**Hand-over note: powered walking exoskeleton**

I visited a rehabilitation start-up today. They want a powered exoskeleton, worn over clothes, that moves the hips and knees of people who cannot walk unaided. The wearer balances on two forearm crutches, which we supply, and a helper walks behind. Three clinics are waiting, so sound first sets soon matter more than a refined one later. After that they expect 60 sets a year.

- Wearers: 1.60 to 1.90 m tall, up to 100 kg, hips up to 420 mm wide in clothes. They keep their own shoes on, with at most 20 mm added underneath.
- Walking: steps of 200 to 600 mm, each in 1.2 to 2 s. The toes must not drag. The ankle needs 10° up and 20° down.
- Sitting and rising: hip 95° forward and 15° back, knee 100°. In rising, the wearer's arms and the helper may share the work.
- One therapist sets leg lengths and hip width without tools. Finer alignment may take a key.
- Loads: 1,000 N on a foot at every step, and 300 N on one handhold when the helper catches the wearer.
- If power fails, the joints must hold, and the helper must then be able to seat the wearer. One stuck contact must not defeat the emergency stop.
- 3.5 hours a charge at 80 W average, with 1.6 s steps and 0.5 s pauses. Their chargers give 29.4 V and 7 A at most.
- Mass: 24.2 kg with both crutches.
- It must pass an 800 mm door with the crutches drawn in.
- The wearer gives commands without letting go of a crutch. The therapist's 8-inch tablet, 125 mm wide and 8 mm thick, rides on the back.
- Indoor use, wiped down between patients.

They can pay for a build cost of about €20,000 a set. The maker is a small precision machine shop with two fitters. It has no money for moulds and cannot cut gears.

The designer's answer:

**What the wearer asks of the joints**

1. **Leg lengths.** Thigh and shank are each close to 0.245 of body height. For 1.60 to 1.90 m that gives a thigh of 392 to 466 mm and a shank of 394 to 467 mm.

2. **Torque.** At the longest setting, a 100 kg wearer's leg held level asks about 64 N m of the hip (10 kg at 0.20 m, 6 kg at 0.75 m). The machine's own leg, estimated at 8.5 kg, adds about 40. At the end of a 600 mm step the leg leans about 19°, so the hip holds 104 × sin 19° = 34 N m.

3. **Speed.** A knee that bends 60° and straightens again in 1.2 s averages 100°/s. I take 150°/s, to leave room for speeding up and slowing down.

**Four drives, all alike**

4. **Motor beside the joint.** A motor and brake in line with the reducer would stack 34 mm on the drive, against 15 mm for a belt, just where hands and crutches swing. I put it 84 mm along the thigh, joined by a toothed belt, and the covered drive is 67 mm deep. The housing ends 192 mm from the joint. Hip and knee drives meet end to end, so with covers they just fit the shortest thigh, 392 mm.

5. **Reduction.** The belt gives 24/16 and a bought strain wave set 100:1, together 150:1. At 65% efficiency, 0.45 N m rated and 1 N m peak become 44 and 98 N m. The reducer allows 47 and 110. A straight leg held level would ask slightly more than the 98, but the knee bends in sitting and walking. Without the belt stage the motor would need 0.68 N m. At 150°/s it turns at 3,750 rpm. The belt pulls 1 N m / 12.7 mm = 79 N at peak.

6. **Output.** One 95 mm crossed-roller bearing takes radial, axial and tilting loads, so the link needs support on one side only. Two 4 mm dowels, 48 mm apart, carry the torque into the link: 98 / 0.048 = 2.0 kN each, or 162 MPa in shear. A steel bush in a blind arc slot ends the travel.

7. **Holding without power.** Each motor shaft has a 0.6 N m spring-applied brake, worth 90 N m at the joint before friction. A red lever lifts it only while someone holds it, so no brake can be left open.

8. **Cost.** One drive design at four joints means one set of fixtures and 240 equal housings a year. The reducer is a bare component set seated in our housing, so we pay for no second case.

**Ankle and foot**

9. **Sprung ankle.** Powered ankles would cost two more drives, each with 1.2 kg of bought parts at the far end of the leg. Instead, a hardened rocker lifts two spring-loaded plungers, 29 mm either side of the pin. The rear spring holds the toes up with an estimated 4 N m or more; foot, shoe and plate ask about 3 kg × 60 mm = 1.8 N m. The travel is 25° down and 15° up, and M8 stop screws can shorten both. With 1,000 N at 135 mm ahead, a stop takes 135 / 0.029 = 4.7 kN, or 127 MPa in the screw.

10. **Sole.** The shoe stands on an 8 mm 7075 plate with 1.5 mm cork and 2 mm rubber, 11.5 mm in all. The heel cup's 3.5 mm floor makes it 15 mm under the heel. 6061 would be cheaper, but its fatigue strength, about 97 MPa, is too low for this plate.

**Fitting different people**

11. **Thigh and shank.** The knee drive hangs on a 44 × 11 mm rail under the hip drive. A toothed nut locks it every 5 mm from 395 to 465 mm. Two turns back and a push on the lever lift the nut 2 mm, clear of its 1.5 mm teeth. The shank slides on a 40 × 10 mm bar under two cam levers.

12. **Hip width.** Fixed frames in several sizes would multiply stock. Instead each hip slides 30 mm either way on two 7075 tubes, 60 mm apart. A single round tube would turn under the hip's torque. The pair takes 98 / 0.06 = 1.6 kN each; over the widest 60 mm gap, taken as a plain cantilever, that is about 115 MPa beside the stop slot. At least 73 mm of tube stays in the sleeve.

13. **Cuffs.** The thigh cuff sits 132 mm above the knee, so peak torque presses with 98 / 0.132 = 742 N. A milled bracket thins from 9 to 5 mm toward its tip. The shin arm pulls off to the front, which lets a seated wearer get in. The shells' linings are held by hook and loop and come off for cleaning.

14. **Handholds.** These are bent 6061 tubes, 22 × 2 mm. A 300 N lift acts 101 mm from the socket: 30.3 N m / 577 mm³ = 53 MPa.

**Power, stop and wiring**

15. **Supply.** The 29.4 V charger fixes seven cells in series. Two packs of 25.55 V and 5.7 Ah hold 291 Wh.

16. **Stop.** Two contacts in series feed the coils of two pairs of relays. One pair, in series, cuts the bridges; the other cuts the separate line that feeds gate drivers and brake coils. One stuck contact leaves the other working.

17. **Looms.** The knee drive's case belongs to the thigh, so no wire crosses the knee. Loops cover the width slide, the hip and the thigh slide. The glands sit in open slots, and a loom lifts out with its plugs on.

18. **Commands.** A remote with three keys and a display sits on the end of the right crutch grip, with its cell inside the grip. Crutch grips set from 740 to 990 mm in 25 mm steps.

**Making**

- Links, thigh rails, ankle blocks and cuff brackets: 7075, milled from plate or bar, mostly from two faces, with corner radii for the cutter.
- Drive housings, gear plates and corner blocks: 6061, milled, with seats bored and reamed.
- Shafts, hubs and pulley blanks: turned. The pulleys' grooves are milled from their open end with a 3 mm cutter, so no gear cutting is needed. Rocker, ankle pin and plungers are hardened, then ground.
- Back plates: 5052, laser-cut. The back slide is also folded; the 7075 cuff shells are rolled.
- Covers, lid, heel cups and crutch handles: printed PA12, since moulds are ruled out. The crutch handle has a hole to let powder out.
- Harness: cut fabric, foam and webbing, sewn or riveted.
- Bought: motors, reducers, bearings, brakes, belts, packs, cam levers, buckles and switches.

**Assembly and service**

1. Bolt the pelvis sleeve, side rails and bottom panel to the back plate. Add the main board, then the top panel on the rails.
2. Slide in each corner while its tube glue is soft, so the sleeve lines the tubes up. Add the tilt bracket and hip link.
3. Build the drives from the output bearing upward; finish with belt, encoders, brake and driver board.
4. Hang the hip drive, knee drive, knee link, ankle and foot.
5. Fit looms and packs, zero the joints and try the stop.
6. Close the lid and covers, then fit cuffs, harness and crutches.

For service, four M3 screws free a drive cover; at the hip the thigh lever is unscrewed first.

**Check against the brief**

- Height 1.60 to 1.90 m: met; thigh locks come within 3 mm of either extreme.
- Hips 420 mm: met; 455 mm between the links' lower edges at the widest setting, even with full inward tilt.
- Under the shoe 20 mm: met, 15 mm at the heel and 11.5 mm elsewhere.
- Hip and knee travel: met; hip 108° forward and 21° back, knee 112°.
- Ankle travel: met, 15° up and 25° down. Toe clearance: to be tested.
- Steps: 34 N m holding against 44 rated; full pace to be tested.
- Rising: to be tested. Both knees at peak give 196 N m, which balances about 108 kg only 185 mm behind the knees. Arms and helper take the rest; how much that is at seat height has to be worked out first.
- Setting without tools: met for lengths and width. The grip of the shank and width levers is to be tested.
- 1,000 N on a foot: to be tested. The sole plate is estimated at 197 MPa in each step, a swing of ±99 about a mean of 99; the fatigue strength of 7075 is about 159 when fully reversed.
- 300 N on a handhold: to be tested at the glued socket; the tube itself sees 53 MPa.
- Power failure: holding is to be tested. Seating by one helper is missed: it needs four levers, and he has two hands and a wearer to hold. Seating in stages is to be tested too; it may take a second person. Cables must work all four levers from one spring-return grip at a handhold, guarded so that a hand catching the wearer can't squeeze it; the pull, whether each brake still closes against its cable's drag, and how fast the wearer sinks, are to be worked out and tested.
- Emergency stop: met for one stuck contact.
- 3.5 h at 80 W: missed once the packs age. Full packs give 291 / 80 = 3.6 h, but the diodes in the charging path leave them a little short of full. 3.5 h takes 280 Wh, so they can lose only 4%, and ageing takes more: the packs need cells of higher capacity. Walking without pauses gives about 3 h.
- Charger: met, seven cells at 4.2 V make 29.4 V, and socket and fuse carry 10 A against its 7.
- 24.2 kg: missed. The estimate is 27.9 kg, before the thicker shin shells and back slide and the brake cables; the four output bearings alone weigh 2.5 kg. Lighter bearings can't save the 3.7 kg, so I ask the start-up: will they take the heavier set, or wait for lighter drives and frame?
- 800 mm door: met, about 670 mm over the thigh levers at the widest setting, legs upright. Crutches held upright at the wider of the drawn grips reach 304 + 46 = 350 mm from the middle, or 700 mm over both cuffs.
- Commands from the crutch: met, the side keys lie 19 mm beyond the grip's end, one on each side, within reach of thumb and forefinger. Tablet: met, in a pocket 126 mm wide and 10.5 mm deep.
- Wiping down: missed. Most of the aluminium is anodised and the drives are covered. Cloth, webbing, foam and bare printed PA12 soak up fluid: they need a wipeable coating, or a change between patients.
- €20,000: not costed. The common drive, sprung ankles and printed covers serve it, but quotes and shop hours must be added up before release.
- First sets soon, then 60 a year: not shown. Delivery times of the bought parts, and the two fitters' hours on each set, are to be worked out.

**Weak spots**

- If the calf straps alone took peak torque, the shin shell would pass its yield strength, so the foot plate must share the load. That share is unproven: the shell needs thicker sheet, worked out for the straps alone, at some cost in weight.
- The back slide's tail is estimated at 183 MPa at peak torque, against 193 yield. That is too close for the part that holds the wearer: it must be 4 mm thick instead of 3, which brings the bending to 183 × (3/4)² = 103 MPa.
- At the narrowest width the thigh cuffs can touch, unless the legs tilt in less or the straps are drawn in. That could trip the wearer, so the width slide must stop further out; how far is to be worked out at full inward tilt.
- The foot corrects only for inward leg tilt; legs set 3° outward leave the sole 3° off flat. A wearer could go over on that edge, so the hip's tilt slots must end at upright.

**Before anyone is strapped in**

The model that follows still lacks the changes I ask for above. Those to the brake levers, shin shell, back slide, tilt slots, width slide, packs and soaking materials hold up its release; the weight waits for the start-up's answer.

design.py (build123d, millimetres) builds the pieces and their assembly, and ends with product, the parts list, where each made piece names the folder of its shop programs. Its other words: bodies: what moves as one, the first standing still; joins: how the copies of a body hold; joints: a tree, each at 0 in the pose drawn; stops: copies that meet at the end of a range; couples: gears, screws, belts and cables; followers: pushed along until they touch; springs: their two ends; order: each copy with the way it comes from, and how far; show: about six seconds of the product at work; stands: false if it is held, hung or bolted down; beside: lies by the product; bends: pressed aside as the other moves; carries: the load of its use; yearly: how many are made in a year; spec: the ratings, loads, sizes and flows of such a product; drives: what moves each axis; tools: tool points with their payload; balances: it walks, flies, swims or balances; harnesses: wires and cables with their ends, holds and runs, cut to length. Part 1 of 5:

FILE: design.py
"""Lower-limb rehabilitation exoskeleton: four hip and knee drives, sprung ankles, a harness, and two forearm crutches, one with a remote."""

import functools
import math
from contextlib import contextmanager

from build123d import *


# ---- Skeleton. The wearer faces -y, and his left is +x.
THIGH, THIGH_MIN, THIGH_MAX = 435, 392, 466
SHANK, SHANK_MIN, SHANK_MAX = 417, 394, 467
ANKLE_HEIGHT = 108  # of a foot in its shoe, on the sole plate
LEAN, HIP_BEND, KNEE_BEND, TILT = 8, 13, 11, 2
ANKLE_BEND = LEAN + KNEE_BEND - HIP_BEND
HIP_RANGE, KNEE_RANGE, ANKLE_RANGE = (-21, 108), (-2, 112), (-25, 15)
TILT_RANGE, EVERSION, WIDTH_RANGE = (-3, 4), 5, (-30, 30)
BACK_TRAVEL, CUFF_TRAVEL, SHIN_TRAVEL = 25, 10, 8

# ---- Fits and threads
SEAT, PRESS, SLIP, RUN, LEAD_IN = 0.004, 0.02, 0.02, 0.05, 0.4
RING_SLIP = 0.008  # ball bearings are pressed on their shafts (k5), and slide into their seats (H7)
PITCH = {2.5: 0.45, 3: 0.5, 4: 0.7, 5: 0.8, 6: 1, 8: 1.25, 12: 1.5, 20: 1.5}
CLEAR = {2.5: 2.9, 3: 3.4, 4: 4.5, 5: 5.5, 6: 6.6, 8: 9}


def circle_of(count, d, start=0, centre=(0, 0)):
    return [polar(d / 2, start + 360 * k / count, centre) for k in range(count)]


def polar(r, angle, centre=(0, 0)):
    return centre[0] + r * math.cos(math.radians(angle)), centre[1] + r * math.sin(math.radians(angle))


def pairs(x, *ys):
    return [(s * x, y) for y in ys for s in (1, -1)]


# ---- Drive: Z along the joint's axis, away from the wearer
HEAD_R, TAIL_HALF, WAIST_Y, BLOCK_END, TAIL_END, TAIL_R = 54, 40, 112, 119, 192, 14
FLOOR_Z, DECK_Z, CASE_Z, PLATE_Z, GUARD_Z = 3, 10, 36, 42, 57
GEAR_R, MOTOR_Y = 46.5, 84
MOTOR = [(0, MOTOR_Y)]
RING_D, RING_BORE, RING_W, RING_PITCH_D = 95, 35, 15, 66  # crossed-roller bearing RU66 UU; shoulders to 59 and from 74
SPLINE_D, SPLINE_Z, SPLINE_TOP, CUP_D, CUP_Z = 85, 26, 33, 64, 16  # flat strain wave set, size 25, its bolt circles as ordered
HUB_D, HUB_Z = 58, -3
GROOVE_R, RING_GROOVE_R, GROOVE_W, GROOVE_DEEP, HUB_GROOVE_Z = 34.5, 38, 1.4, 0.75, 4.7  # a cord of 1 is squeezed 25%
GREASE_SEALS = [(SPLINE_Z, -1), (SPLINE_TOP, 1)]  # face, and the way into it
RING_SCREWS, LINK_SCREWS = circle_of(8, 83, 90), circle_of(8, 45, 22.5)
PLATE_LUG, PLATE_DOWEL, LINK_DOWELS, CUP_DOWELS = (29, BLOCK_END - 7, 7), [(18.5, 114)], pairs(24, 0), circle_of(3, 25, 90)
SPLINE_SCREWS, CUP_SCREWS, PLATE_SCREWS = circle_of(8, 76, 22.5), circle_of(6, 25), pairs(*PLATE_LUG[:2])
STATOR_D, STATOR_Z, STATOR_TOP, ROTOR_BORE, MOTOR_FLOOR = 60, 22, 32, 24, 19
BRAKE_ROOM_D, BRAKE_Z, BRAKE_SCREWS = 47, 13, circle_of(3, 35, 30)
RELEASE_D, RELEASE_Z, RELEASE_START, RELEASE_HUB, RELEASE_ROCKER, RELEASE_LEVER, RELEASE_TURN = 4, 8, 14, 35.2, (41.3, 43.3), 50.5, 30
RELEASE_PIN_D, RELEASE_PIN_Y, RELEASE_HEEL = 2.5, 9, 7
RETURN_WIRE, RETURN_R, RETURN_COILS, RETURN_PITCH, RETURN_LEG, RETURN_AT = 0.8, 3.6, 4, 0.85, 9, 38.7
BELT_PITCH, BELT_LENGTH, BELT_W, BELT_T, PITCH_LINE = 5, 270, 9, 1.7, 0.57  # HTD 5M
MOTOR_TEETH, INPUT_TEETH, REDUCTION = 16, 24, 100
PULLEY_Z, PULLEY_H, PULLEY_FLANGE, SET_SCREW_Z = 43, 11, 1.6, 47
PULLEY_KEY, PULLEY_KEY_L, PULLEY_KEY_DEEP = 2, 6, 1.2  # DIN 6885
IDLER_D, IDLER_AT, IDLER_THROW = 26, (22.6, 42), 1.5
IDLER_SCREW = (IDLER_AT[0], IDLER_AT[1] + IDLER_THROW)
MAGNET_Z, ENCODER_HALF, ENCODER_ROD_D = 53.5, 26, 4
GUARD_SCREWS = pairs(ENCODER_HALF, 0, MOTOR_Y)
DRIVER_Y, DRIVER_Z, DRIVER_SIZE, DRIVER_HOLES = 150, 14, (74, 50), pairs(33, -21, 21)
DRIVER_SCREWS = [(x, y + DRIVER_Y) for x, y in DRIVER_HOLES]
PLINTH_Y, PLINTH_SIZE = 146, (36, 14)
GLAND_YS, GLAND_Z, GLAND_PLATE_T, GLAND_PLATE_TOP, GLAND_SCREW_Z = (140, 162), 32, 6, 39.5, 5
COVER_HEAD_SCREWS, COVER_TAIL_SCREWS = pairs(42, 23), pairs(28, 183)
POST_Y, POST_D, POST_TOP, KEEPER_Y = 184, 14, 68, 157
# The cover's skin and room: height, and how far they stand out from the housing's outline
COVER_SKIN = [(0, 3.2), (10, 4.8), (21, 5.4), (32, 4.9), (42, 3), (51, -0.8), (58, -6.5), (63, -13.5), (66, -21), (67, -28)]
COVER_ROOM = [(-1, 0.7), (10, 2.4), (21, 3), (32, 2.5), (41.5, 0.6), (50, -2.9), (56.3, -8.2), (61, -14.7), (63.7, -21.5), (64.6, -28)]

# ---- Leg: X backward, Y up, Z away from the wearer
LINK_IN, LINK_OUT, LINK_R, STOP_D, STOP_Z = -11, -1, 52, 8, -4
RAIL_W, RAIL_START, RAIL_END, RAIL_SCREWS, RIB_H = 44, 110, 334, pairs(13, 132, 176), 5
NUT_NECK, NUT_FLANGE, NUT_RUN, NUT_STEP, NUT_HEIGHT, KEEPER_Z = 9, 16, 8, 5, 7.4, LINK_IN + 0.3
TOOTHED_FLANGE, TOOTH_PITCH, TOOTH_W, TOOTH_H, TOOTH_TIP, LEVER_TURNS = 20, 5, 2, 1.5, 9.2, 2  # the teeth are deeper than the lever's cam lifts
BAR_W, BAR_END, SHANK_LEVERS = 40, 296, (256, 190)
SLIDER_W, SLIDER_TOP, SLIDER_OUT, TONGUE_W, TONGUE_END = 50, 268, 11, 32, 30
TONGUE_SCREWS = [(0, 40), (0, 62), (0, 84)]
ANKLE_HALF, ANKLE_T, ANKLE_TOP, ANKLE_WEB, ANKLE_EDGE, FORK_W, FORK_ROOF, ANKLE_PIN_D, ANKLE_BUSH_D = 42, 26, 114, 96, 10, 12.2, 21.5, 12, 14
SPRING_X, SPRING_BORE, SPRING_D, SPRING_L, FRONT_WIRE, REAR_WIRE = 29, 18.5, 17.6, 68, 3.3, 2.6
NOSE_D, NOSE_L, PLUNGER_L, PLUG_D, PLUG_THREAD, LOBE_R, LOBE_Y = 12, 25.5, 28.5, 20, 14, 12, -4
PLUG_COLLAR_D, PLUG_COLLAR_T, PLUG_RELIEF_D, PLUG_RELIEF_W = 23, 1.5, 17.7, 3
STEM_D, STEM_L, STOP_SCREW_L = 8, 24, 60
ROCKER_T, ROCKER_EYE, ROCKER_NECK, ROLL_DROP, ROCKER_TAIL, TILT_SCREW_Y = 10, ANKLE_PIN_D - 0.03, 28, 50, 23, 18
BRACKET_HALF, BRACKET_TOP, BRACKET_IN, BRACKET_OUT, BRACKET_RIB = 22, 24, -8, 12, 16
SOLE_T, LINER_T, TREAD_T, SOLE_MIDDLE = 8, 1.5, 2, -58  # the shoes stand on the sole plates
BRACKET_FOOT = ROLL_DROP + SOLE_T + LINER_T + TREAD_T - ANKLE_HEIGHT
SOLE_SCREWS = [(2, ahead) for ahead in range(-39, 40, 26)]
HEEL_AT, HEEL_R, HEEL_WALL, HEEL_FLOOR, HEEL_H = (SOLE_MIDDLE, -26), 45, 3, 3.5, 42
HEEL_SCREWS = [polar(35, angle, HEEL_AT) for angle in (0, 180, 270)]
FOOT_STRAPS, CROWN_X, CROWN_R = {"Instep strap": (90, 47, 97), "Toe strap": (135, 53, 68)}, 17, 30  # ahead of the ankle, half span, height

# ---- Cuffs: X away from the other leg, Y backward, Z up
CUFF_FLAT, PAD_T, SHELL_T, WEB_T, HOOK_T, WASHER_T, WIDE_WASHER_T = 15, 10, 2, 1.5, 2, 0.8, 2
HEAD_SAG, WASHER_SAG = 0.1, 0.2  # flat faces in the shell's hollow
CUFF_LAP, GUIDE_D, BAR_D, BAR_HALF, RING_ANGLE = 14, 7, 3, 6, 298
THIGH_CUFF_Y, THIGH_CUFF_R, THIGH_CUFF_H, THIGH_STRAP_ZS = 132, 79, 115, (33, -33)
THIGH_FRONT, THIGH_ANCHORS, THIGH_SHELL_END = 45, (40, 105), 119
CUFF_BRACKET_W, CUFF_BRACKET_T, CUFF_BRACKET_TIP, CUFF_FOOT, CUFF_BRACKET_Z = 40, 9, 5, 33, LINK_IN + 3
CUFF_SCREW_Y, CUFF_SCREW_Z = 14, 11.5
CUFF_SCREWS = pairs(CUFF_SCREW_Y, CUFF_SCREW_Z, -CUFF_SCREW_Z)
CUFF_RIVETS = [(angle, s * CUFF_SCREW_Z) for angle in THIGH_ANCHORS for s in (1, -1)]
SHIN_CUFF_Y, SHIN_CUFF_R, SHIN_CUFF_H, SHIN_BEHIND = -125, 65, 130, 10
SHIN_STRAP_ZS, SHIN_WRAP_H, SHIN_ANCHORS = (-15, -52), 62, (30, 150)  # low on the calf, so that the knee bends fully
SHIN_ARM_Y, SHIN_ARM_X, SHIN_ARM_W, SHIN_ARM_T, SHIN_ARM_TIP, SHIN_ARM_R, SHIN_ARM_END, SHIN_SCREW = -100, 85.5, 46, 8, 5, 24, 24, 13
INDEX_D, INDEX_Z, INDEX_STROKE, CUFF_NUT_D, CUFF_NUT_FLANGE = 4, -15.5, 4.5, 12, 20

# ---- Pelvis: x and y as in the product, from the middle between the hips. Behind the wearer
BEAM_Y, BEAM_Z, BEAM_T, BEAM_H = 158, 115, 32, 92
BEAM_EDGE, BRIDGE_H, BRIDGE_T = 12, 26, 21
TUBE_D, TUBE_WALL, TUBE_Z, TUBE_START, TUBE_END, TUBE_SCREW_X = 25, 3, 30, 53, 218, 204
TUBE_GROUND_D, TUBE_SEAT_D = TUBE_D - 0.2, TUBE_D - 0.1
SLEEVE_START, SLEEVE_END, SLEEVE_SCREWS = 36, 156, [(x, z) for x in (46, 84) for z in (-9, 9)]
WIDTH_STOP_X, WIDTH_LEVER_X, CLAMP_PAD_TOP = 104, 128, 17
CORNER_START, CORNER_END = SLEEVE_END - WIDTH_RANGE[0], 244
TILT_X, HIP_X, LOCK_Z, CORNER_COVER_SCREWS = 232, 220, 35, [(0, 15), (0, -15)]
TILT_BRACKET_L, TILT_BRACKET_H = 42, 90
ARM_SCREWS, ARM_DOWELS = ([(x, BEAM_Z + y) for x in xs for y in (-15, 15)] for xs in ((107, 135), (121,)))
HANDLE_X, HANDLE_D, HANDLE_WALL, HANDLE_START, HANDLE_PIN_Y = 202, 22, 2, -12, 4
HANDLE_FOOT, HANDLE_R, HANDLE_ANGLE, HANDLE_RISE = 62, 55, 70, 150
HANDLE_COLLAR, CAP_SCREW_Z, CAP_SCREW_SEAT = 14, -7, 13.6
CLIP_DROP, CLIP_T, CLIP_SLANT, LOOM_D = 36, 1.5, 22, 7

# ---- Back: X across, Y up from the hips, Z backward from the back plate
BACK_HALF, BACK_BOTTOM, BACK_TOP, BACK_T = 95, 58, 480, 2
SIDE_RAIL_X, SIDE_RAIL_T, SIDE_RAIL_START = 90, 10, 162
BOTTOM_T, BOTTOM_SCREWS, BOTTOM_GLAND_X, BOTTOM_GLAND_Z = 10, pairs(60, 63), 11, 22
BACK_SCREW_YS, PELVIS_SCREW_YS, LID_SCREW_YS, TOP_SCREW_ZS = (181, 250, 350, 455), (168, 181, 194), (222, 362, 445), (8, 24)
PELVIS_PLATE_TOP, PELVIS_PLATE_T = 200, 3
PACK_SIZE, PACK_X, PACK_Y, PACK_Z, PACK_SCREWS = (68, 132, 44), 47, 276, 1.5, [(0, 238), (0, 314)]  # two layers of seven 18650 cells, and their board
BOARD_Y, BOARD_Z, BOARD_SIZE, BOARD_T = 398, 6, (160, 96), 1.6
BOARD_HOLES = [(x, y) for x in (-75, 0, 75) for y in (-43, 43)]
BOARD_SCREWS = [(x, y + BOARD_Y) for x, y in BOARD_HOLES]
PANEL_Z, PANEL_HOLE, PANEL_XS = 17, 16.2, {"Emergency stop": 0, "Power button": -48, "Charge socket": 48}
LID_TOP, HOLDER_Y, HOLDER_SCREWS = 64, 300, pairs(40, -40, 40)
SLIDE_T, SLIDE_Z, SLIDE_BOTTOM, SLIDE_TOP, SLIDE_TAIL_HALF, SLIDE_TAIL_R = 3, -7, 95, 472, 70, 20
SLIDE_FLANGE = BEAM_Z + BEAM_H / 2 + BACK_TRAVEL + 2  # at the lowest setting the flanges end just above the pelvis sleeve
SLIDE_LEVER_Y, SLIDE_GUIDE_Y, SLIDE_PLAY, SLIDE_RIVETS = 425, 280, 0.5, pairs(55, 120, 205, 300, 440)

# ---- Harness, in the pelvis' frame
CLOTH_T, STRAP_W, NARROW_W, CENTRE_W = 4, 38, 25, 20
BACK_Y = BEAM_Y - BEAM_T / 2 + SLIDE_Z - SLIDE_T - CLOTH_T
WAIST_Z, CORSET_H, BELLY_H, WAIST_STRAP_Z = 166, 160, 200, 37
BUCKLE_AT, BUCKLE_BAR, BUCKLE_L = 38, 8, 28
WAIST = [(51, -152), (124, -125), (164, -66), (164, BACK_Y)]  # corners of the waist's left half, from the front
SHOULDER_AT, SHOULDER_SLANT, SHOULDER_W, SHOULDER_T = (92, 530), 14, 50, 4
CHEST_Y, STERNUM_Z, STERNUM_HALF, ARMPIT, ARMPIT_R = -108, 420, 138, -264, 65
CHEST_FACE, SIDE_BUCKLE_AT, CENTRE_LOCK_Z = CHEST_Y - SHOULDER_T, -177, STERNUM_Z - 24

# ---- Crutches: Z up the shaft, the grip toward -Y
GRIP_HIGHEST, GRIP_LOWEST, HOLE_PITCH, GRIP_ABOVE = 990, 740, 25, 30
UPPER_D, UPPER_WALL, UPPER_L = 22, 1.4, 580
LOWER_D, LOWER_WALL, LOWER_START, LOWER_L = 19, 1.5, 14, 500
STEM = [(-100, 0, 14.5, 15), (-50, 0, 15, 16), (0, 2, 18, 21), (50, 16, 16, 17), (100, 35, 15, 13), (150, 53, 18, 11), (200, 72, 22, 8)]  # z, y, half sizes
GRIP_BLEND = [(-6, -14, 14, 38), (-22, -7, 15.5, 25), (-38, -2.5, 15.5, 18.5), (-60, 0, 14, 15)]  # y, z, half sizes
FOREARM_R, FOREARM_RIVETS = 42, [(0, -8), (0, -30)]
SNAP_Z, SNAP_D, GRIP_L, GRIP_BORE, FERRULE_H, COLLAR_DROP = 460, 6, 125, 20, 56, 8
SPIGOT_L, GRIP_SCREW_SEAT = 14, 13.6
CRUTCHES = {"left": ((515, -448), (276, -215), 990, 2), "right": ((-513, -515), (-304, -225), 940, -4)}  # tip, shaft at the grip, length, turn
SNAP_HOLES = [SNAP_Z + GRIP_ABOVE + UPPER_L - length for length in range(GRIP_LOWEST, GRIP_HIGHEST + 1, HOLE_PITCH)]
REMOTE_START, REMOTE_END, REMOTE_CAP, REMOTE_WALL, REMOTE_POST = 5, 52, 5, 2.2, 31
REMOTE_SCREWS, KEY_Z, KEY_X, POWER_KEY_X, USB_X = [(0, 14), (0, -21)], 19, 17, -8, 5.5
KEY_RECESS, KEY_PIP_D, KEY_RIM, USB_Y, LAMP_Y, SEAM_STEP = 0.6, 2.4, 3.6, 0.25, 6.6, (-2, 42)
DISPLAY_Z, DISPLAY_SIZE, DISPLAY_Y = 35, (24, 20), 18.5
REMOTE_BOARD_Y, REMOTE_BOARD_Z, REMOTE_BOARD_SIZE, REMOTE_BOARD_HOLES = -3, 31.5, (30, 38), pairs(11, -4)

# ---- Materials and looks
AL6061, AL7075, AL5052 = "aluminium 6061-T6", "aluminium 7075-T6", "aluminium 5052-H32"
STAINLESS, HARD_STAINLESS = "stainless steel 303", "stainless steel 420"
BLACK, BLUE, SILVER, STEEL = "black anodised", "#2f9fc8 anodised", "aluminium", "stainless steel"
CRUTCH_BLUE = "#1c2740 plastic"
SHELL, GREY_SHELL, CLOTH, WEBBING, RUBBER = "#17181c plastic", "#34353d plastic", "#15171f fabric", "#22242b fabric", "black rubber"


# ======== Features that the pieces share. Along Z, places are (x, y); along X, (y, z); along Y, (x, z).

PIECES, MAKERS = {}, {}
CENTRE = [(0, 0)]
CUT = Mode.SUBTRACT
AXES = {"X": Vector(1, 0, 0), "Y": Vector(0, 1, 0), "Z": Vector(0, 0, 1)}


def listed(name, entry):
    def enter(maker):
        PIECES[name], MAKERS[name] = entry, functools.cache(maker)
        return MAKERS[name]
    return enter


def made(name, material, finish, **words):
    return listed(name, {"folder": name.lower().replace(" ", "_"), "material": material, "finish": finish, **words})


def bought(name, sold_as, **words):
    return listed(name, {"bought": sold_as, **words})


def threads(d, start, end, at=CENTRE, male=False):
    return [{"male": male, "d": d, "pitch": PITCH[d], "from": [x, y, start], "to": [x, y, end]} for x, y in at]


def plane_at(axis, level):
    return {"X": Plane.YZ.offset(level), "Y": Plane.XZ.offset(-level), "Z": Plane.XY.offset(level)}[axis]


def legs(points, closed=False):
    """The straights (start, end) and arcs (start, middle, end) of a line through corners (x, y) or (x, y, radius)."""
    spots, corners = [Vector(*p[:2]) for p in points], []
    for k, (point, spot) in enumerate(zip(points, spots)):
        if len(point) < 3:
            corners.append((spot,))
            continue
        back, on = (spots[k - 1] - spot).normalized(), (spots[(k + 1) % len(spots)] - spot).normalized()
        half = math.radians(back.get_angle(on)) / 2
        reach = point[2] / math.tan(half)
        corners.append((spot + back * reach, spot + (back + on).normalized() * point[2] * (1 / math.sin(half) - 1), spot + on * reach))
    found = []
    for here, there in zip(corners, corners[1:] + corners[:closed]):
        found += [here] * (len(here) == 3) + [(here[-1], there[0])] * ((there[0] - here[-1]).length > 1e-6)
    return found


def face_of(rim):
    return Face(Wire([Edge.make_line(*leg) if len(leg) == 2 else Edge.make_three_point_arc(*leg) for leg in rim]))


def face_between(near, far):
    return face_of([*near, (near[-1][-1], far[-1][-1]), *[leg[::-1] for leg in far[::-1]], (far[0][0], near[0][0])])


def outline(*points):
    return face_of(legs(points, closed=True))


def rectangle(u0, u1, v0, v1, r=0):
    return outline(*[(u, v, r) if r else (u, v) for u, v in ((u0, v0), (u1, v0), (u1, v1), (u0, v1))])


def panel(size, r=0, at=(0, 0)):
    return rectangle(at[0] - size[0] / 2, at[0] + size[0] / 2, at[1] - size[1] / 2, at[1] + size[1] / 2, r)


def leaving(wheel, after):
    (x0, y0, r0), (x1, y1, r1) = wheel, after
    return math.degrees(math.atan2(y1 - y0, x1 - x0) - math.acos((r0 - r1) / math.hypot(x1 - x0, y1 - y0)))


def laced(wheels, start, end):
    """The legs of a line counter-clockwise round circles (x, y, r), clockwise where r is negative, between an angle on the first and one on the last."""
    angles, rim, last = [start + 180 * (wheels[0][2] < 0), *map(leaving, wheels, wheels[1:]), end + 180 * (wheels[-1][2] < 0)], [], None
    for (x, y, r), a, b in zip(wheels, angles, angles[1:]):
        sweep = (b - a) % 360 - 360 * (r < 0)
        arc = tuple(Vector(polar(r, a + sweep * part, (x, y))) for part in (0, 0.5, 1))
        rim += [(last, arc[0])] * (last is not None) + [arc] * (r != 0)
        last = arc[2]
    return rim


def wrapped(*wheels):
    """The outline that a closed band takes round circles."""
    closing = leaving(wheels[-1], wheels[0])
    rim = laced(wheels, *(closing - 180 * (wheels[k][2] < 0) for k in (0, -1)))
    return face_of([*rim, (rim[-1][-1], rim[0][0])])


def both_sides(*points):
    return [(-p[0], *p[1:]) for p in points[::-1]] + list(points)


def mirrored_wheels(*wheels):
    return [*wheels, *[(-x, y, r) for x, y, r in wheels[::-1]]]


def slot(start, end, width):
    return wrapped((*start, width / 2), (*end, width / 2))


def arc_slot(r, start, end, width):
    middle, half = (start + end) / 2, width / 2
    rim = [[polar(r + half, a) for a in (start, middle, end)], [polar(half, end + a, polar(r, end)) for a in (0, 90, 180)],
           [polar(r - half, a) for a in (end, middle, start)], [polar(half, start + a, polar(r, start)) for a in (180, 270, 0)]]
    return face_of(rim)


def slab(sketch, a, b, axis="Z", mode=Mode.ADD):
    extrude(plane_at(axis, min(a, b)) * sketch, abs(b - a), dir=AXES[axis], mode=mode)


def boss(d, a, b, at=CENTRE, axis="Z", mode=Mode.ADD):
    with Locations(*[plane_at(axis, (a + b) / 2).location * Pos(*spot) for spot in at]):
        Cylinder(d / 2, abs(b - a), mode=mode)


def bore(d, a, b, at=CENTRE, axis="Z"):
    boss(d, a, b, at, axis, CUT)


def sink(d, wide, mouth, inward, at=CENTRE, axis="Z"):
    """A 90 degree cone that is wide at the mouth of a hole of diameter d."""
    deep = (wide - d) / 2
    radii = (wide / 2, d / 2) if (inward > mouth) != (axis == "Y") else (d / 2, wide / 2)
    with Locations(*[plane_at(axis, mouth + math.copysign(deep / 2, inward - mouth)).location * Pos(*spot) for spot in at]):
        Cone(*radii, deep, mode=CUT)


def seat(d, mouth, floor, at=CENTRE, axis="Z"):
    bore(d, mouth, floor, at, axis)
    sink(d, d + 2 * LEAD_IN, mouth, floor, at, axis)


def tapped(d, mouth, end, at=CENTRE, axis="Z"):
    """A blind thread, drilled three pitches deeper."""
    bore(d, mouth, end, at, axis)
    bore(d - PITCH[d], end, end + math.copysign(3 * PITCH[d], end - mouth), at, axis)


def countersunk(d, mouth, end, at=CENTRE, axis="Z"):
    bore(CLEAR[d], mouth, end, at, axis)
    sink(CLEAR[d], 2.24 * d, mouth, end, at, axis)  # ISO 10642


def spun(*points, mode=Mode.ADD):
    revolve(Plane.XZ * outline(*points), Axis.Z, mode=mode)


def turned(start, *steps, edge=0.3):
    """A shaft from z = start through steps (diameter, to z), its outer corners chamfered."""
    rim, sizes = [(0, start)], [0, *(d for d, _ in steps), 0]
    for k, (d, end) in enumerate(steps):
        rim += [(d / 2 - edge, start), (d / 2, start + edge)] if d > sizes[k] + 3 * edge else [(d / 2, start)]
        rim += [(d / 2, end - edge), (d / 2 - edge, end)] if d > sizes[k + 2] + 3 * edge else [(d / 2, end)]
        start = end
    spun(*rim, (0, start))


def hexagon(flats):
    return outline(*circle_of(6, flats / math.cos(math.pi / 6)))


def dome(section, rows, axis="Z"):
    """A smooth solid through sections: rows of a level and how far the section has grown there."""
    return Solid.make_loft([(plane_at(axis, level) * section(grown)).outer_wire() for level, grown in rows])


def ring(d, inner, a, b):
    with BuildPart() as part:
        boss(d, a, b)
        bore(inner, a, b)
    return part.part


class Band:
    """Sheet, cloth or webbing bent along a line in XY; its thickness lies to the right of the line, its width along Z."""

    def __init__(self, thickness, *points, between=None):
        """The line goes through corners, or, between two angles, round circles."""
        self.thickness, self.legs = thickness, laced(points, *between) if between else legs(points)

    def beside(self, leg):
        if len(leg) == 2:
            return tuple(p + (leg[1] - leg[0]).normalized().cross(AXES["Z"]) * self.thickness for p in leg)
        arc = Edge.make_three_point_arc(*leg)
        return tuple(p + arc.tangent_at(u).cross(AXES["Z"]) * self.thickness for p, u in zip(leg, (0, 0.5, 1)))

    def section(self):
        return face_between(self.legs, [self.beside(leg) for leg in self.legs])

    def strip(self, width, corner=0):
        with BuildPart() as part:
            slab(self.section(), -width / 2, width / 2)
            if corner:
                tips = [self.legs[0][0], self.legs[-1][-1]]
                across = [e for e in part.edges().filter_by(GeomType.LINE) if abs(e.length - self.thickness) < 1e-4]
                fillet([e for e in across if any(math.dist(tuple(e.center())[:2], tuple(tip)[:2]) < 0.51 * self.thickness for tip in tips)], corner)
        return part.part


# ======== Standard parts. Screws in metal have thread-locker, which also seals the reducers' threads; it is not drawn

HEADS = {"ISO4762": {2.5: (4.5, 2), 3: (5.5, 2.5), 4: (7, 3), 5: (8.5, 4), 6: (10, 5), 8: (13, 6)},
         "ISO7380": {3: (5.7, 2), 4: (7.6, 2.5), 5: (9.5, 3), 6: (10.5, 4), 8: (14, 5)}}
SCREW_NAMES = {"ISO4762": "Cap screw", "ISO7380": "Button screw", "ISO10642": "Countersunk screw", "ISO4026": "Set screw"}
CAP, BUTTON, FLUSH, GRUB = SCREW_NAMES


def make_screw(kind, d, length):
    r, (head, key) = d / 2, HEADS.get(kind, HEADS[BUTTON])[d]
    tops = {CAP: [(r, 0), (head / 2, 0), (head / 2, 0.9 * d), (0.45 * head, d)],
            BUTTON: [(r, 0), (head / 2, 0), (head / 2, 0.1 * d), (0.42 * head, 0.3 * d), (0.26 * head, 0.5 * d)],
            FLUSH: [(r, -0.62 * d), (1.12 * d, 0)], GRUB: [(r, 0)]}[kind]
    with BuildPart() as part:
        spun((0, -length), (0.8 * r, -length), (r, 0.2 * r - length), *tops, (0, tops[-1][1]))
        slab(hexagon(r if kind == GRUB else key), tops[-1][1] - 0.4 * d, tops[-1][1], mode=CUT)
    return part.part


def nut(d, flats, height):
    with BuildPart() as part:
        slab(hexagon(flats), 0, height)
        bore(d, 0, height)
    return part.part


def rivet(grip):
    with BuildPart() as part:
        spun((0, 2.4), (2, 1.8), (3.5, 0), (2, 0), (2, -grip), (3.5, -grip), (2, -grip - 1.8), (0, -grip - 2.4))
    return part.part


@bought("Lock nut", "ISO7040 M6")
def make_lock_nut():
    with BuildPart() as part:
        add(nut(6, 10, 5.2))
        spun((3, 5.2), (4.7, 5.2), (4, 7), (3, 7))
    return part.part


@bought("Thin nut", "ISO4035 M8")
def make_thin_nut():
    return nut(8, 13, 4)


@bought("Washer", "ISO7089 M8")
def make_washer():
    return ring(16, 8.4, 0, 1.6)


@bought("Wide washer", "heavy washer DIN 7349 M5, 5.3x15x2", finish=STEEL, material="stainless steel", grams=2.4)
def make_wide_washer():
    return ring(15, 5.3, 0, WIDE_WASHER_T)


def dowel(d, length):
    with BuildPart() as part:
        turned(0, (d, length), edge=LEAD_IN)
    return part.part


@bought("Link dowel", "ISO2338 4x10")
def make_link_dowel():
    return dowel(4, 10)


@bought("Plate dowel", "ISO2338 5x16")
def make_plate_dowel():
    return dowel(5, 16)


@bought("Cup dowel", "ISO2338 5x10")
def make_cup_dowel():
    return dowel(5, 10)


@bought("Arm dowel", "ISO2338 6x20")
def make_arm_dowel():
    return dowel(6, 20)


@bought("Rivet washer", "ISO7089 M4")
def make_rivet_washer():
    return ring(9, 4.3, 0, WASHER_T)


@bought("Strap rivet", "RIVET 4x4.4")
def make_strap_rivet():
    return rivet(HEAD_SAG + SHELL_T + WEB_T + WASHER_T)


@bought("Cuff rivet", "RIVET 4x8")
def make_cuff_rivet():
    return rivet(CUFF_BRACKET_TIP + SHELL_T + WASHER_SAG + WASHER_T)


@bought("Long cuff rivet", "RIVET 4x12")
def make_long_cuff_rivet():
    return rivet(CUFF_BRACKET_T + SHELL_T + WASHER_SAG + WASHER_T)


@bought("Crutch rivet", "RIVET 4x9")
def make_crutch_rivet():
    return rivet(9)


@bought("Harness rivet", "RIVET 4x7.8")
def make_harness_rivet():
    return rivet(SLIDE_T + CLOTH_T + WASHER_T)


@bought("Standoff", "STANDOFF M3x8")
def make_standoff():
    return ring(4.2, 3, 0, 8)


@bought("Insert", "INSERT M3x4")
def make_insert():
    return ring(4, 3, -4, 0)


@bought("Clinch nut", "CLINCH M4")
def make_clinch_nut():
    with BuildPart() as part:
        spun((2, -0.9), (2.7, -0.9), (2.7, 0), (3.95, 0), (3.95, 2), (2, 2))
    return part.part


def tapping_screw(d, length):
    with BuildPart() as part:
        spun((0, -length), (0.3, -length), (d / 2, 0.8 * d - length), (d / 2, 0), (0.95 * d, 0), (0.95 * d, d / 2), (0.6 * d, 0.8 * d), (0, 0.8 * d))
    return part.part


@bought("Tapping screw", "TAPPING 2.2x6.5")
def make_tapping_screw():
    return tapping_screw(2.2, 6.5)


@bought("Grip screw", "TAPPING 2.9x9.5")
def make_grip_screw():
    return tapping_screw(2.9, 9.5)


def shoulder_screw(length):
    """It is tight on its shoulder, at z = 0, and leaves the slotted piece free."""
    with BuildPart() as part:
        turned(-7, (5, 0), (GUIDE_D, length + 0.15), (11, length + 2.85))
        slab(panel((12, 1.2)), length + 1.5, length + 3, mode=CUT)
    return part.part


def guide_screw(name, length):
    return bought(name, f"shoulder screw DIN 923 M5, shoulder 7x{length}", finish=STEEL, material="stainless steel", grams=4, threads=threads(5, 0, -7, male=True))


@guide_screw("Slide guide", SLIDE_T + 1)
def make_slide_guide():
    return shoulder_screw(SLIDE_T + 1)


@guide_screw("Arm guide", SHIN_ARM_T)
def make_arm_guide():
    return shoulder_screw(SHIN_ARM_T)


def cam_lever(stud):
    """Eccentric lever, shut: thrust washer on z = 0, stud toward -z, handle toward -y."""
    with BuildPart() as part:
        turned(-stud, (6, 0), (18, 3))
        slab(outline((8, 3, 6), (8, 18, 7), (-22, 16, 30), (-55, 9, 2), (-55, 4.5, 2), (-20, 10, 20), (-8, 8), (-6, 3)), -7, 7, "X")
        boss(7, -7.5, 7.5, [(0, 10.5)], "X")
    return part.part


def lever(name, stud):
    return bought(name, f"cam lever 63 long, M6 stud cut to {stud}", finish="black paint", material="zinc", grams=40 + stud // 5, threads=threads(6, 0, -stud, male=True))


@lever("Thigh lever", 78)
def make_thigh_lever():
    return cam_lever(78)


@lever("Width lever", 30)
def make_width_lever():
    return cam_lever(30)


@lever("Shank lever", 22)
def make_shank_lever():
    return cam_lever(22)


@lever("Arm lever", 18)
def make_arm_lever():
    return cam_lever(18)


@lever("Short lever", 14)
def make_short_lever():
    return cam_lever(14)


INDEX_PLUNGER = "spring-loaded index plunger M6, pin 4, with knob"


@bought("Index plunger", INDEX_PLUNGER, finish="blackened steel", material="stainless steel", grams=4, threads=threads(6, 0, -5.8, male=True))
def make_index_plunger():
    with BuildPart() as part:
        boss(6, -5.8, 0)
        slab(hexagon(8), 0, 10)
        bore(INDEX_D + RUN, -SHIN_ARM_T, 10)
    return part.part


@bought("Index pin", INDEX_PLUNGER, finish=SHELL, material="stainless steel", grams=3)
def make_index_pin():
    with BuildPart() as part:
        turned(-SHIN_ARM_T - INDEX_D, (INDEX_D, 10), (12, 19), edge=0.6)
    return part.part


GLAND_THREAD = 10


@bought("Gland", "cable gland M12x1.5, clamps 3.5 to 7", finish=SHELL, material="PA6", grams=4, threads=threads(12, 0, -GLAND_THREAD, male=True))
def make_gland():
    with BuildPart() as part:
        spun((0, -GLAND_THREAD), (6, -GLAND_THREAD), (6, 5), (7.5, 5), (7.5, 17, 4), (0, 17))
        slab(hexagon(15), 0, 3.5)
        bore(LOOM_D, -GLAND_THREAD, 17)
    return part.part


@bought("Blind plug", "blind plug M12x1.5", finish=SHELL, material="PA6", grams=1, threads=threads(12, 0, -GLAND_THREAD, male=True))
def make_blind_plug():
    with BuildPart() as part:
        turned(-GLAND_THREAD, (12, 0), (16, 2.5))
        slab(hexagon(6), -1, 2.5, mode=CUT)
    return part.part


@bought("Gland nut", "lock nut M12x1.5 for cable glands", finish="zinc steel", material="brass", grams=2, threads=threads(12, 0, 2.8))
def make_gland_nut():
    return nut(12, 15, 2.8)


# ======== The drive, used at both hips and both knees


def drive_outline(grown=0, end=TAIL_END, corner=TAIL_R):
    """A round head that runs out into a parallel tail."""
    r, half = HEAD_R + grown, TAIL_HALF + grown
    leave = math.degrees(math.atan2(WAIST_Y, half) - math.acos(r / math.hypot(half, WAIST_Y)))
    x, y = polar(r, leave)
    flank = [(x, y), (half, WAIST_Y, 200), (half, end, corner)]
    return face_of([((-x, y), (0, -r), (x, y)), *legs(flank + [(-p[0], *p[1:]) for p in flank[::-1]])])


def face_groove(face, way):
    spun(*[(GROOVE_R + s * GROOVE_W / 2, face + k * way * GROOVE_DEEP) for s, k in ((-1, 0), (-1, 1), (1, 1), (1, 0))], mode=CUT)  # O-ring 68 x 1


@made("Drive housing", AL6061, BLACK)
def make_drive_housing():
    collar, waist, barrel = (0, 0, RING_D / 2 + 4), (41, 54, -14), (0, MOTOR_Y, STATOR_D / 2 + 4)
    with BuildPart() as part:
        slab(drive_outline(), 0, FLOOR_Z)
        slab(wrapped(collar, *mirrored_wheels(waist, barrel, *[(TAIL_HALF - TAIL_R, y, TAIL_R) for y in (BLOCK_END + 5, TAIL_END - TAIL_R)])), 0, DECK_Z)
        slab(wrapped(collar, waist, barrel, mirrored_wheels(waist)[1]), 0, RING_W + 3)
        slab(wrapped((0, 0, GEAR_R), *mirrored_wheels((39, 52, -14), barrel, PLATE_LUG)), 0, CASE_Z)
        for s in (1, -1):
            slab(panel((9, 28), 4.2, (s * 24, DRIVER_Y)), FLOOR_Z, DECK_Z, mode=CUT)
        for s in (1, -1):  # guides of the thigh rail
            slab(panel((8, 74), 2, (s * (RAIL_W / 2 + 4), 153)), -RIB_H, 0)
        boss(7, DECK_Z, DRIVER_Z, DRIVER_SCREWS)
        slab(panel(PLINTH_SIZE, 2, (0, PLINTH_Y)), DECK_Z, DRIVER_Z - 1)  # takes the MOSFETs' heat
        seat(RING_D, 0, RING_W)
        bore(2 * RING_GROOVE_R + GROOVE_W, RING_W, RING_W + GROOVE_DEEP)  # clears the bearing's seal, and holds an O-ring 75 x 1 on its outer ring
        bore(CUP_D + 1.6, RING_W, SPLINE_Z)
        slab(rectangle(-HEAD_R, HEAD_R, -HEAD_R, GEAR_R + 2), CASE_Z - 0.3, CASE_Z, mode=CUT)  # here the plate bears on the spline alone
        seat(SPLINE_D, CASE_Z - 0.3, SPLINE_Z)
        face_groove(*GREASE_SEALS[0])
        seat(STATOR_D, CASE_Z, STATOR_Z, MOTOR)
        bore(STATOR_D - 3, STATOR_Z, MOTOR_FLOOR, MOTOR)
        seat(16 + RING_SLIP, MOTOR_FLOOR, MOTOR_FLOOR - 5, MOTOR)  # bearing 688
        bore(13.5, BRAKE_Z, MOTOR_FLOOR, MOTOR)
        bore(BRAKE_ROOM_D, 0, BRAKE_Z, MOTOR)
        slab(slot((0, MOTOR_Y), (0, BLOCK_END + 2), 7), 0, BRAKE_Z, mode=CUT)  # way of the brake's leads
        slab(rectangle(-7, 7, MOTOR_Y, BLOCK_END), CASE_Z - 7, CASE_Z, mode=CUT)  # way of the motor's leads
        tapped(4, RING_W, RING_W + 9, RING_SCREWS)
        bore(4, SPLINE_Z - 7.1, SPLINE_Z, SPLINE_SCREWS)
        bore(4 - PITCH[4], SPLINE_Z - 8.5, SPLINE_Z, SPLINE_SCREWS)  # blind, over the O-ring
        tapped(4, CASE_Z, CASE_Z - 10, PLATE_SCREWS)
        seat(5 - PRESS, CASE_Z, 0, PLATE_DOWEL)
        bore(3, BRAKE_Z, MOTOR_FLOOR, [(x, y + MOTOR_Y) for x, y in BRAKE_SCREWS])
        tapped(3, DRIVER_Z, DRIVER_Z - 8, DRIVER_SCREWS)
        tapped(3, DECK_Z, DECK_Z - 6, COVER_TAIL_SCREWS)
        bore(6, 0, DECK_Z, RAIL_SCREWS)
        bore(5, 0, DECK_Z, [(0, KEEPER_Y)])
        seat(10, DECK_Z, 0, [(0, POST_Y)])
        slab(slot((0, POST_Y - NUT_RUN / 2), (0, TAIL_END), NUT_NECK), 0, 2, mode=CUT)  # keys the clamp nut
        for s in (1, -1):
            tapped(4, s * TAIL_HALF, s * (TAIL_HALF - 8), [(y, GLAND_SCREW_Z) for y in GLAND_YS], "X")
        bore(RELEASE_D + 0.2, -HEAD_R, HEAD_R, [(MOTOR_Y, RELEASE_Z)], "X")  # the brake's hand release, from either side
    return part.part


@made("Gear plate", AL6061, BLACK)
def make_gear_plate():
    with BuildPart() as part:
        slab(wrapped((0, 0, GEAR_R), *mirrored_wheels((*COVER_HEAD_SCREWS[0], 6.5), PLATE_LUG)), CASE_Z, PLATE_Z)
        boss(SPLINE_D - SLIP, SPLINE_TOP, CASE_Z)
        chamfer(part.edges().sort_by(Axis.Z)[0], LEAD_IN)
        face_groove(*GREASE_SEALS[1])
        bore(CUP_D + 1, SPLINE_TOP, SPLINE_TOP + 1)
        bore(26, SPLINE_TOP, CASE_Z)
        for middle in (90, 270):
            slab(arc_slot(23.5, middle - 58, middle + 58, 15), SPLINE_TOP, CASE_Z + 3, mode=CUT)
        bore(46, CASE_Z, CASE_Z + 3, MOTOR)
        boss(23, CASE_Z, PLATE_Z, MOTOR)
        for d, at in ((21, CENTRE), (16, MOTOR)):  # sealed bearings 6801 and 688, with 0.2 of end float
            seat(d + RING_SLIP, CASE_Z, CASE_Z + 5.2, at)
            bore(d - 2.5, CASE_Z, PLATE_Z, at)
        bore(CLEAR[4], SPLINE_TOP, PLATE_Z, SPLINE_SCREWS + PLATE_SCREWS)
        bore(8, PLATE_Z - 4, PLATE_Z, SPLINE_SCREWS)
        tapped(3, PLATE_Z, PLATE_Z - 4.8, GUARD_SCREWS[:2])  # blind, over the grease
        bore(3, CASE_Z, PLATE_Z, GUARD_SCREWS[2:] + COVER_HEAD_SCREWS)
        bore(4, CASE_Z, PLATE_Z, [IDLER_SCREW])
        bore(5 + SLIP, CASE_Z, PLATE_Z, PLATE_DOWEL)
    return part.part


@made("Output hub", AL7075, SILVER)
def make_output_hub():
    with BuildPart() as part:
        turned(HUB_Z, (HUB_D - SLIP, 0), (RING_BORE - SLIP, CUP_Z), edge=LEAD_IN)
        seat(16 + RING_SLIP, CUP_Z, CUP_Z - 5)  # bearing 688
        bore(13, CUP_Z - 7, CUP_Z)
        bore(ENCODER_ROD_D + SLIP, HUB_Z, CUP_Z)
        revolve(Plane.XZ * panel((2 * GROOVE_DEEP, GROOVE_W), at=(RING_BORE / 2, HUB_GROOVE_Z)), Axis.Z, mode=CUT)  # O-ring 33.5 x 1
        bore(CLEAR[4], HUB_Z, 0, LINK_SCREWS)
        seat(5 - PRESS, CUP_Z, HUB_Z, CUP_DOWELS)
        bore(4 + SLIP, HUB_Z, 0, LINK_DOWELS)
        tapped(5, CUP_Z, CUP_Z - 11, CUP_SCREWS)
    return part.part


def pulley_keyway(shaft, run_out=0):
    reach = (PULLEY_KEY_L - PULLEY_KEY) / 2
    slab(slot((0, SET_SCREW_Z - reach), (0, SET_SCREW_Z + reach + run_out), PULLEY_KEY), shaft / 2 - PULLEY_KEY_DEEP, shaft, "X", CUT)


@made("Input shaft", STAINLESS, STEEL)
def make_input_shaft():
    with BuildPart() as part:
        turned(CUP_Z - 5, (8 + SEAT, CUP_Z), (10, SPLINE_Z - 1), (14 - SLIP, CASE_Z - 2), (14.8, CASE_Z), (12 + SEAT, PULLEY_Z), (10 - SLIP, 50))
        bore(5.2, CUP_Z - 5, 50)
        slab(slot((0, SPLINE_Z + 1.5), (0, SPLINE_TOP - 1.5), 4), 4.5, 8, "X", CUT)  # key DIN 6885 A 4 x 4 x 8
        pulley_keyway(10, run_out=2)
    return part.part


@made("Motor shaft", STAINLESS, STEEL)
def make_motor_shaft():
    with BuildPart() as part:
        turned(3, (6 - SLIP, MOTOR_FLOOR - 5), (8 + SEAT, MOTOR_FLOOR), (10, MOTOR_FLOOR + 1), (ROTOR_BORE + 2, STATOR_Z),
               (ROTOR_BORE - RUN, STATOR_TOP), (10, CASE_Z), (8 + SEAT, PULLEY_Z - 1), (8 - SLIP, MAGNET_Z + 2))
        bore(6.1, MAGNET_Z, MAGNET_Z + 2)
        slab(rectangle(-4, 4, 3, BRAKE_Z - 1), 2.5, 4, "X", CUT)
        pulley_keyway(8)
    return part.part


@made("Encoder rod", STAINLESS, STEEL)
def make_encoder_rod():
    """Brings the output's angle up through the input shaft. It is bonded in the hub's reamed hole, flush with the hub's face."""
    with BuildPart() as part:
        turned(HUB_Z, (ENCODER_ROD_D, MAGNET_Z))
    return part.part


@made("Magnet cup", AL6061, SILVER)
def make_magnet_cup():
    with BuildPart() as part:
        turned(MAGNET_Z - 3, (9, MAGNET_Z + 2))
        bore(ENCODER_ROD_D + RUN, MAGNET_Z - 3, MAGNET_Z)
        bore(6.1, MAGNET_Z, MAGNET_Z + 2)
    return part.part


def pulley_radius(teeth):
    return round(teeth * BELT_PITCH / math.tau - PITCH_LINE, 2)


def pulley(teeth, shaft, recess=0):
    r = pulley_radius(teeth)
    gap = wrapped((r - 0.55, 0, 1.6), (r + 2, 0, 1.9))
    with BuildPart() as part:
        boss(2 * r + 4, 0, PULLEY_FLANGE)
        boss(2 * r, PULLEY_FLANGE, PULLEY_H)
        extrude([Pos(0, 0, PULLEY_FLANGE) * Rot(0, 0, 360 * k / teeth) * gap for k in range(teeth)], PULLEY_H, dir=AXES["Z"], mode=CUT)
        seat(shaft, 0, PULLEY_H)
        if recess:
            bore(shaft + 4, PULLEY_H - recess, PULLEY_H)
        slab(rectangle(0, shaft / 2 + 1, -PULLEY_KEY / 2, PULLEY_KEY / 2), 0, PULLEY_H, mode=CUT)
        bore(3, 0, r, [(0, SET_SCREW_Z - PULLEY_Z)], "X")  # a set screw bears on the key
    return part.part


@made("Motor pulley", AL6061, SILVER)
def make_motor_pulley():
    return pulley(MOTOR_TEETH, 8)


@made("Input pulley", AL6061, SILVER)
def make_input_pulley():
    return pulley(INPUT_TEETH, 10, recess=4)


@made("Stop bush", "alloy steel 42CrMo4", "blackened steel")
def make_stop_bush():
    with BuildPart() as part:
        turned(STOP_Z, (STOP_D - RUN, 4.5))
        bore(4.2, STOP_Z, 4.5)
    return part.part


@made("Rail keeper", STAINLESS, STEEL)
def make_rail_keeper():
    """Runs in the thigh rail's slot, and takes the sideways moment off the clamp's stud."""
    with BuildPart() as part:
        turned(KEEPER_Z, (NUT_FLANGE, LINK_IN + NUT_STEP - 0.1), (NUT_NECK - 0.1, 0))
        countersunk(5, KEEPER_Z, 0)
    return part.part


@made("Lever post", AL6061, BLACK)
def make_lever_post():
    with BuildPart() as part:
        turned(2, (10 + 0.03, DECK_Z), (POST_D, POST_TOP))
        bore(CLEAR[6], 2, POST_TOP)
    return part.part


@made("Gland plate", AL6061, BLACK)
def make_gland_plate():
    half = (GLAND_YS[1] - GLAND_YS[0]) / 2
    with BuildPart() as part:
        slab(rectangle(-half - 10, half + 10, 0, GLAND_PLATE_TOP, 3), 0, GLAND_PLATE_T)
        for x in (half, -half):  # open, so that a loom lifts out with its gland and plugs
            slab(slot((x, GLAND_Z), (x, 2 * PLATE_Z), 12.2), 0, GLAND_PLATE_T, mode=CUT)
        bore(CLEAR[4], 0, GLAND_PLATE_T, pairs(half, GLAND_SCREW_Z))
    return part.part


@made("Belt guard", "PA12", GREY_SHELL)
def make_belt_guard():
    """Shuts the belt off from the wires, and carries both encoder boards."""
    with BuildPart() as part:
        slab(slot((0, 0), (0, MOTOR_Y), 57), PLATE_Z, GUARD_Z)
        boss(IDLER_D + 8, PLATE_Z, GUARD_Z, [IDLER_AT])
        chamfer(part.edges().group_by(Axis.Z)[-1], 1.2)
        slab(slot((0, 0), (0, MOTOR_Y), 54), PLATE_Z, GUARD_Z - 1.5, mode=CUT)
        bore(IDLER_D + 5.4, PLATE_Z, GUARD_Z - 1.5, [IDLER_AT])
        boss(7.5, PLATE_Z, GUARD_Z, GUARD_SCREWS)
        bore(CLEAR[3], PLATE_Z, GUARD_Z, GUARD_SCREWS)
        bore(12, PLATE_Z, GUARD_Z, CENTRE + MOTOR)
    return part.part


@functools.cache
def cover_bodies():
    def section(end):
        return lambda grown: drive_outline(grown, end + 0.3 * grown, (TAIL_HALF + grown) / 3)
    return dome(section(TAIL_END + 2.1), COVER_SKIN), dome(section(TAIL_END + 0.7), COVER_ROOM)


def drive_cover(rear, post):
    """rear: the side, along X, where the looms enter."""
    skin, room = cover_bodies()
    with BuildPart() as hollow:
        add(room)
        bore(10, PLATE_Z, POST_TOP, COVER_HEAD_SCREWS)
        bore(10, DECK_Z, POST_TOP, COVER_TAIL_SCREWS)
    with BuildPart() as part:
        add(skin)
        add(hollow.part, mode=CUT)
        for floor, at in ((PLATE_Z, COVER_HEAD_SCREWS), (DECK_Z, COVER_TAIL_SCREWS)):
            bore(CLEAR[3], floor, floor + 3, at)
            bore(7, floor + 3, POST_TOP, at)
        slab(rectangle(GLAND_YS[0] - 10.5, GLAND_YS[1] + 10.5, -8, GLAND_PLATE_TOP + 0.5, 3), rear * (TAIL_HALF - 3), rear * HEAD_R, "X", CUT)
        slab(slot((MOTOR_Y, -8), (MOTOR_Y, RELEASE_Z), RELEASE_D + 0.8), rear * TAIL_HALF, rear * HEAD_R, "X", CUT)
        if post:
            boss(POST_D + 5, POST_TOP - 10, POST_TOP - 0.5, [(0, POST_Y)])
            bore(POST_D + 0.8, PLATE_Z, POST_TOP, [(0, POST_Y)])
    return part.part


@made("Left hip cover", "PA12", SHELL)
def make_left_hip_cover():
    return drive_cover(-1, post=True)


@made("Right hip cover", "PA12", SHELL)
def make_right_hip_cover():
    return mirror(make_left_hip_cover(), Plane.YZ)


@made("Left knee cover", "PA12", GREY_SHELL)
def make_left_knee_cover():
    return drive_cover(1, post=False)


@made("Right knee cover", "PA12", GREY_SHELL)
def make_right_knee_cover():
    return mirror(make_left_knee_cover(), Plane.YZ)


def bare_board(size, holes, hole=3.2, thickness=BOARD_T):
    with BuildPart() as part:
        slab(panel(size, 2), 0, thickness)
        bore(hole, 0, thickness, holes)
    return part.part


ENCODER_SIZE, ENCODER_T = (60, 18), 1


@made("Encoder board", "FR4", "green plastic")
def make_encoder_board():
    return bare_board(ENCODER_SIZE, pairs(ENCODER_HALF, 0), thickness=ENCODER_T)


@made("Driver board", "FR4", "green plastic")
def make_driver_board():
    return bare_board(DRIVER_SIZE, DRIVER_HOLES)


@made("Thermal pad", "silicone", "grey plastic")
def make_thermal_pad():
    with BuildPart() as part:
        slab(panel(PLINTH_SIZE, 2), 0, 1)
    return part.part


CROSSED_ROLLER = "crossed-roller bearing RU66 UU, 35x95x15, sealed on both sides, with mounting holes"

STRAIN_WAVE = "strain wave reducer, flat component set, size 25, 100:1, 47 N m rated, 110 N m peak"
FRAMELESS = "frameless brushless motor 60 mm, 24 V 200 W, 0.45 N m, with thermistor"
BRAKE = "spring-applied brake 42x11, 24 V 6 W, 0.6 N m, with non-latching hand release"
IDLER = "eccentric flanged belt idler 26x10 on ball bearings"


@bought("Output bearing outer", CROSSED_ROLLER, finish=STEEL, material="steel", grams=390)
def make_output_bearing_outer():
    with BuildPart() as part:
        turned(0, (RING_D, RING_W))
        bore(RING_PITCH_D + 0.1, 0, RING_W)
        bore(CLEAR[4], 0, RING_W, RING_SCREWS)
        bore(STOP_D, 0, 4.5, RING_SCREWS)
    return part.part


@bought("Output bearing inner", CROSSED_ROLLER, finish=STEEL, material="steel", grams=230, threads=threads(4, 0, RING_W, LINK_SCREWS))
def make_output_bearing_inner():
    with BuildPart() as part:
        boss(RING_PITCH_D, 0, RING_W)
        seat(RING_BORE, 0, RING_W)
        bore(4, 0, RING_W, LINK_SCREWS)
    return part.part


@bought("Circular spline", STRAIN_WAVE, finish=STEEL, material="steel", grams=115)
def make_circular_spline():
    with BuildPart() as part:
        turned(SPLINE_Z, (SPLINE_D - SLIP, SPLINE_TOP))
        bore(CUP_D + 0.2, SPLINE_Z, SPLINE_TOP)
        bore(CLEAR[4], SPLINE_Z, SPLINE_TOP, SPLINE_SCREWS)
    return part.part


@bought("Flexspline", STRAIN_WAVE, finish=STEEL, material="steel", grams=40)
def make_flexspline():
    r = CUP_D / 2
    with BuildPart() as part:
        spun((8.1, CUP_Z), (r, CUP_Z, 1.5), (r, SPLINE_TOP), (r - 0.6, SPLINE_TOP), (r - 0.6, CUP_Z + 0.6, 1), (18, CUP_Z + 0.6), (18, CUP_Z + 3), (8.1, CUP_Z + 3))
        bore(CLEAR[5], CUP_Z, CUP_Z + 3, CUP_SCREWS)
        bore(5 + 2 * SLIP, CUP_Z, CUP_Z + 3, CUP_DOWELS)  # as ordered, with room for three dowels at once
    return part.part


@bought("Wave generator", STRAIN_WAVE, finish=STEEL, material="steel", grams=85)
def make_wave_generator():
    r = CUP_D / 2 - 0.7
    with BuildPart() as part:
        spun((7, SPLINE_Z - 1), (12, SPLINE_Z - 1), (12, 28), (23, 28), (23, SPLINE_Z + 0.5), (r, SPLINE_Z + 0.5), (r, SPLINE_TOP - 0.3),
             (23, SPLINE_TOP - 0.3), (23, 31), (12, 31), (12, CASE_Z - 2), (7, CASE_Z - 2))
        slab(rectangle(0, 8.8, -2, 2), SPLINE_Z - 1, CASE_Z, mode=CUT)
    return part.part


@bought("Key", "parallel key DIN 6885 A 4x4x8", finish=STEEL, material="steel", grams=1)
def make_key():
    with BuildPart() as part:
        slab(slot((0, SPLINE_Z + 1.5), (0, SPLINE_TOP - 1.5), 4), 4.5, 8.5, "X")
    return part.part


@bought("Pulley key", "parallel key DIN 6885 A 2x2x6", finish=STEEL, material="steel", grams=0.2)
def make_pulley_key():
    reach = (PULLEY_KEY_L - PULLEY_KEY) / 2
    with BuildPart() as part:
        slab(slot((0, -reach), (0, reach), PULLEY_KEY), 0, PULLEY_KEY, "X")
    return part.part


@bought("Stator", FRAMELESS, finish="copper", material="steel", grams=165)
def make_stator():
    with BuildPart() as part:
        boss(STATOR_D - RUN, STATOR_Z, STATOR_TOP)
        bore(36, STATOR_Z, STATOR_TOP)
        spun((19, MOTOR_FLOOR + 0.7, 2), (27.5, MOTOR_FLOOR + 0.7, 2), (27.5, CASE_Z - 0.7, 2), (19, CASE_Z - 0.7, 2))
    return part.part


@bought("Rotor", FRAMELESS, finish="blackened steel", material="steel", grams=40)
def make_rotor():
    return ring(35, ROTOR_BORE, STATOR_Z, STATOR_TOP)


@bought("Brake", BRAKE, finish="zinc steel", material="steel", grams=95)
def make_brake():
    with BuildPart() as part:
        turned(2, (42, BRAKE_Z))
        bore(12.2, 2, BRAKE_Z)
        bore(CLEAR[3], 2, BRAKE_Z, BRAKE_SCREWS)
        bore(6, 2, 6, BRAKE_SCREWS)
        for s in (1, -1):
            bore(RELEASE_D + 0.1, s * RELEASE_START, s * HEAD_R, [(0, RELEASE_Z)], "X")
    return part.part


@bought("Brake release", BRAKE, finish="#c81e1e paint", material="steel", grams=11)
def make_brake_release():
    """Lifts the armature only while a helper holds it, to seat the wearer without power. Its rocker meets the housing's floor at rest,
    and again long before the cam's centre, so it cannot stay open. The cover keeps it in."""
    drop = RELEASE_Z - FLOOR_Z
    heel = (0, -RELEASE_HEEL, drop - RELEASE_HEEL * math.sin(math.radians(RELEASE_TURN)))
    with BuildPart() as part:
        turned(RELEASE_START + 0.2, (RELEASE_D, RELEASE_HUB), (5.5, RELEASE_ROCKER[1]), (RELEASE_D, RELEASE_LEVER + 1))
        slab(wrapped(heel, (0, 0, 4), (0, RELEASE_PIN_Y, drop), (0, 0, 4)), *RELEASE_ROCKER)
        boss(RELEASE_PIN_D, RELEASE_HUB + 0.9, RELEASE_ROCKER[1], [(0, RELEASE_PIN_Y)])
        slab(wrapped((0, 0, 4.5), (0, 24, 3)), RELEASE_LEVER, RELEASE_LEVER + 2.5)
    return part.part


# The return spring's legs slope down to the housing's floor, and up over the release's pin
RETURN_DOWN = math.degrees(math.asin((RELEASE_Z - FLOOR_Z - RETURN_R - RETURN_WIRE / 2) / RETURN_LEG))
RETURN_UP = math.degrees(math.asin((RETURN_R + (RETURN_WIRE + RELEASE_PIN_D) / 2) / RELEASE_PIN_Y))
RETURN_SPREAD = (RETURN_UP - RETURN_DOWN) / 2
RETURN_TURNS = RETURN_COILS + RETURN_SPREAD / 180
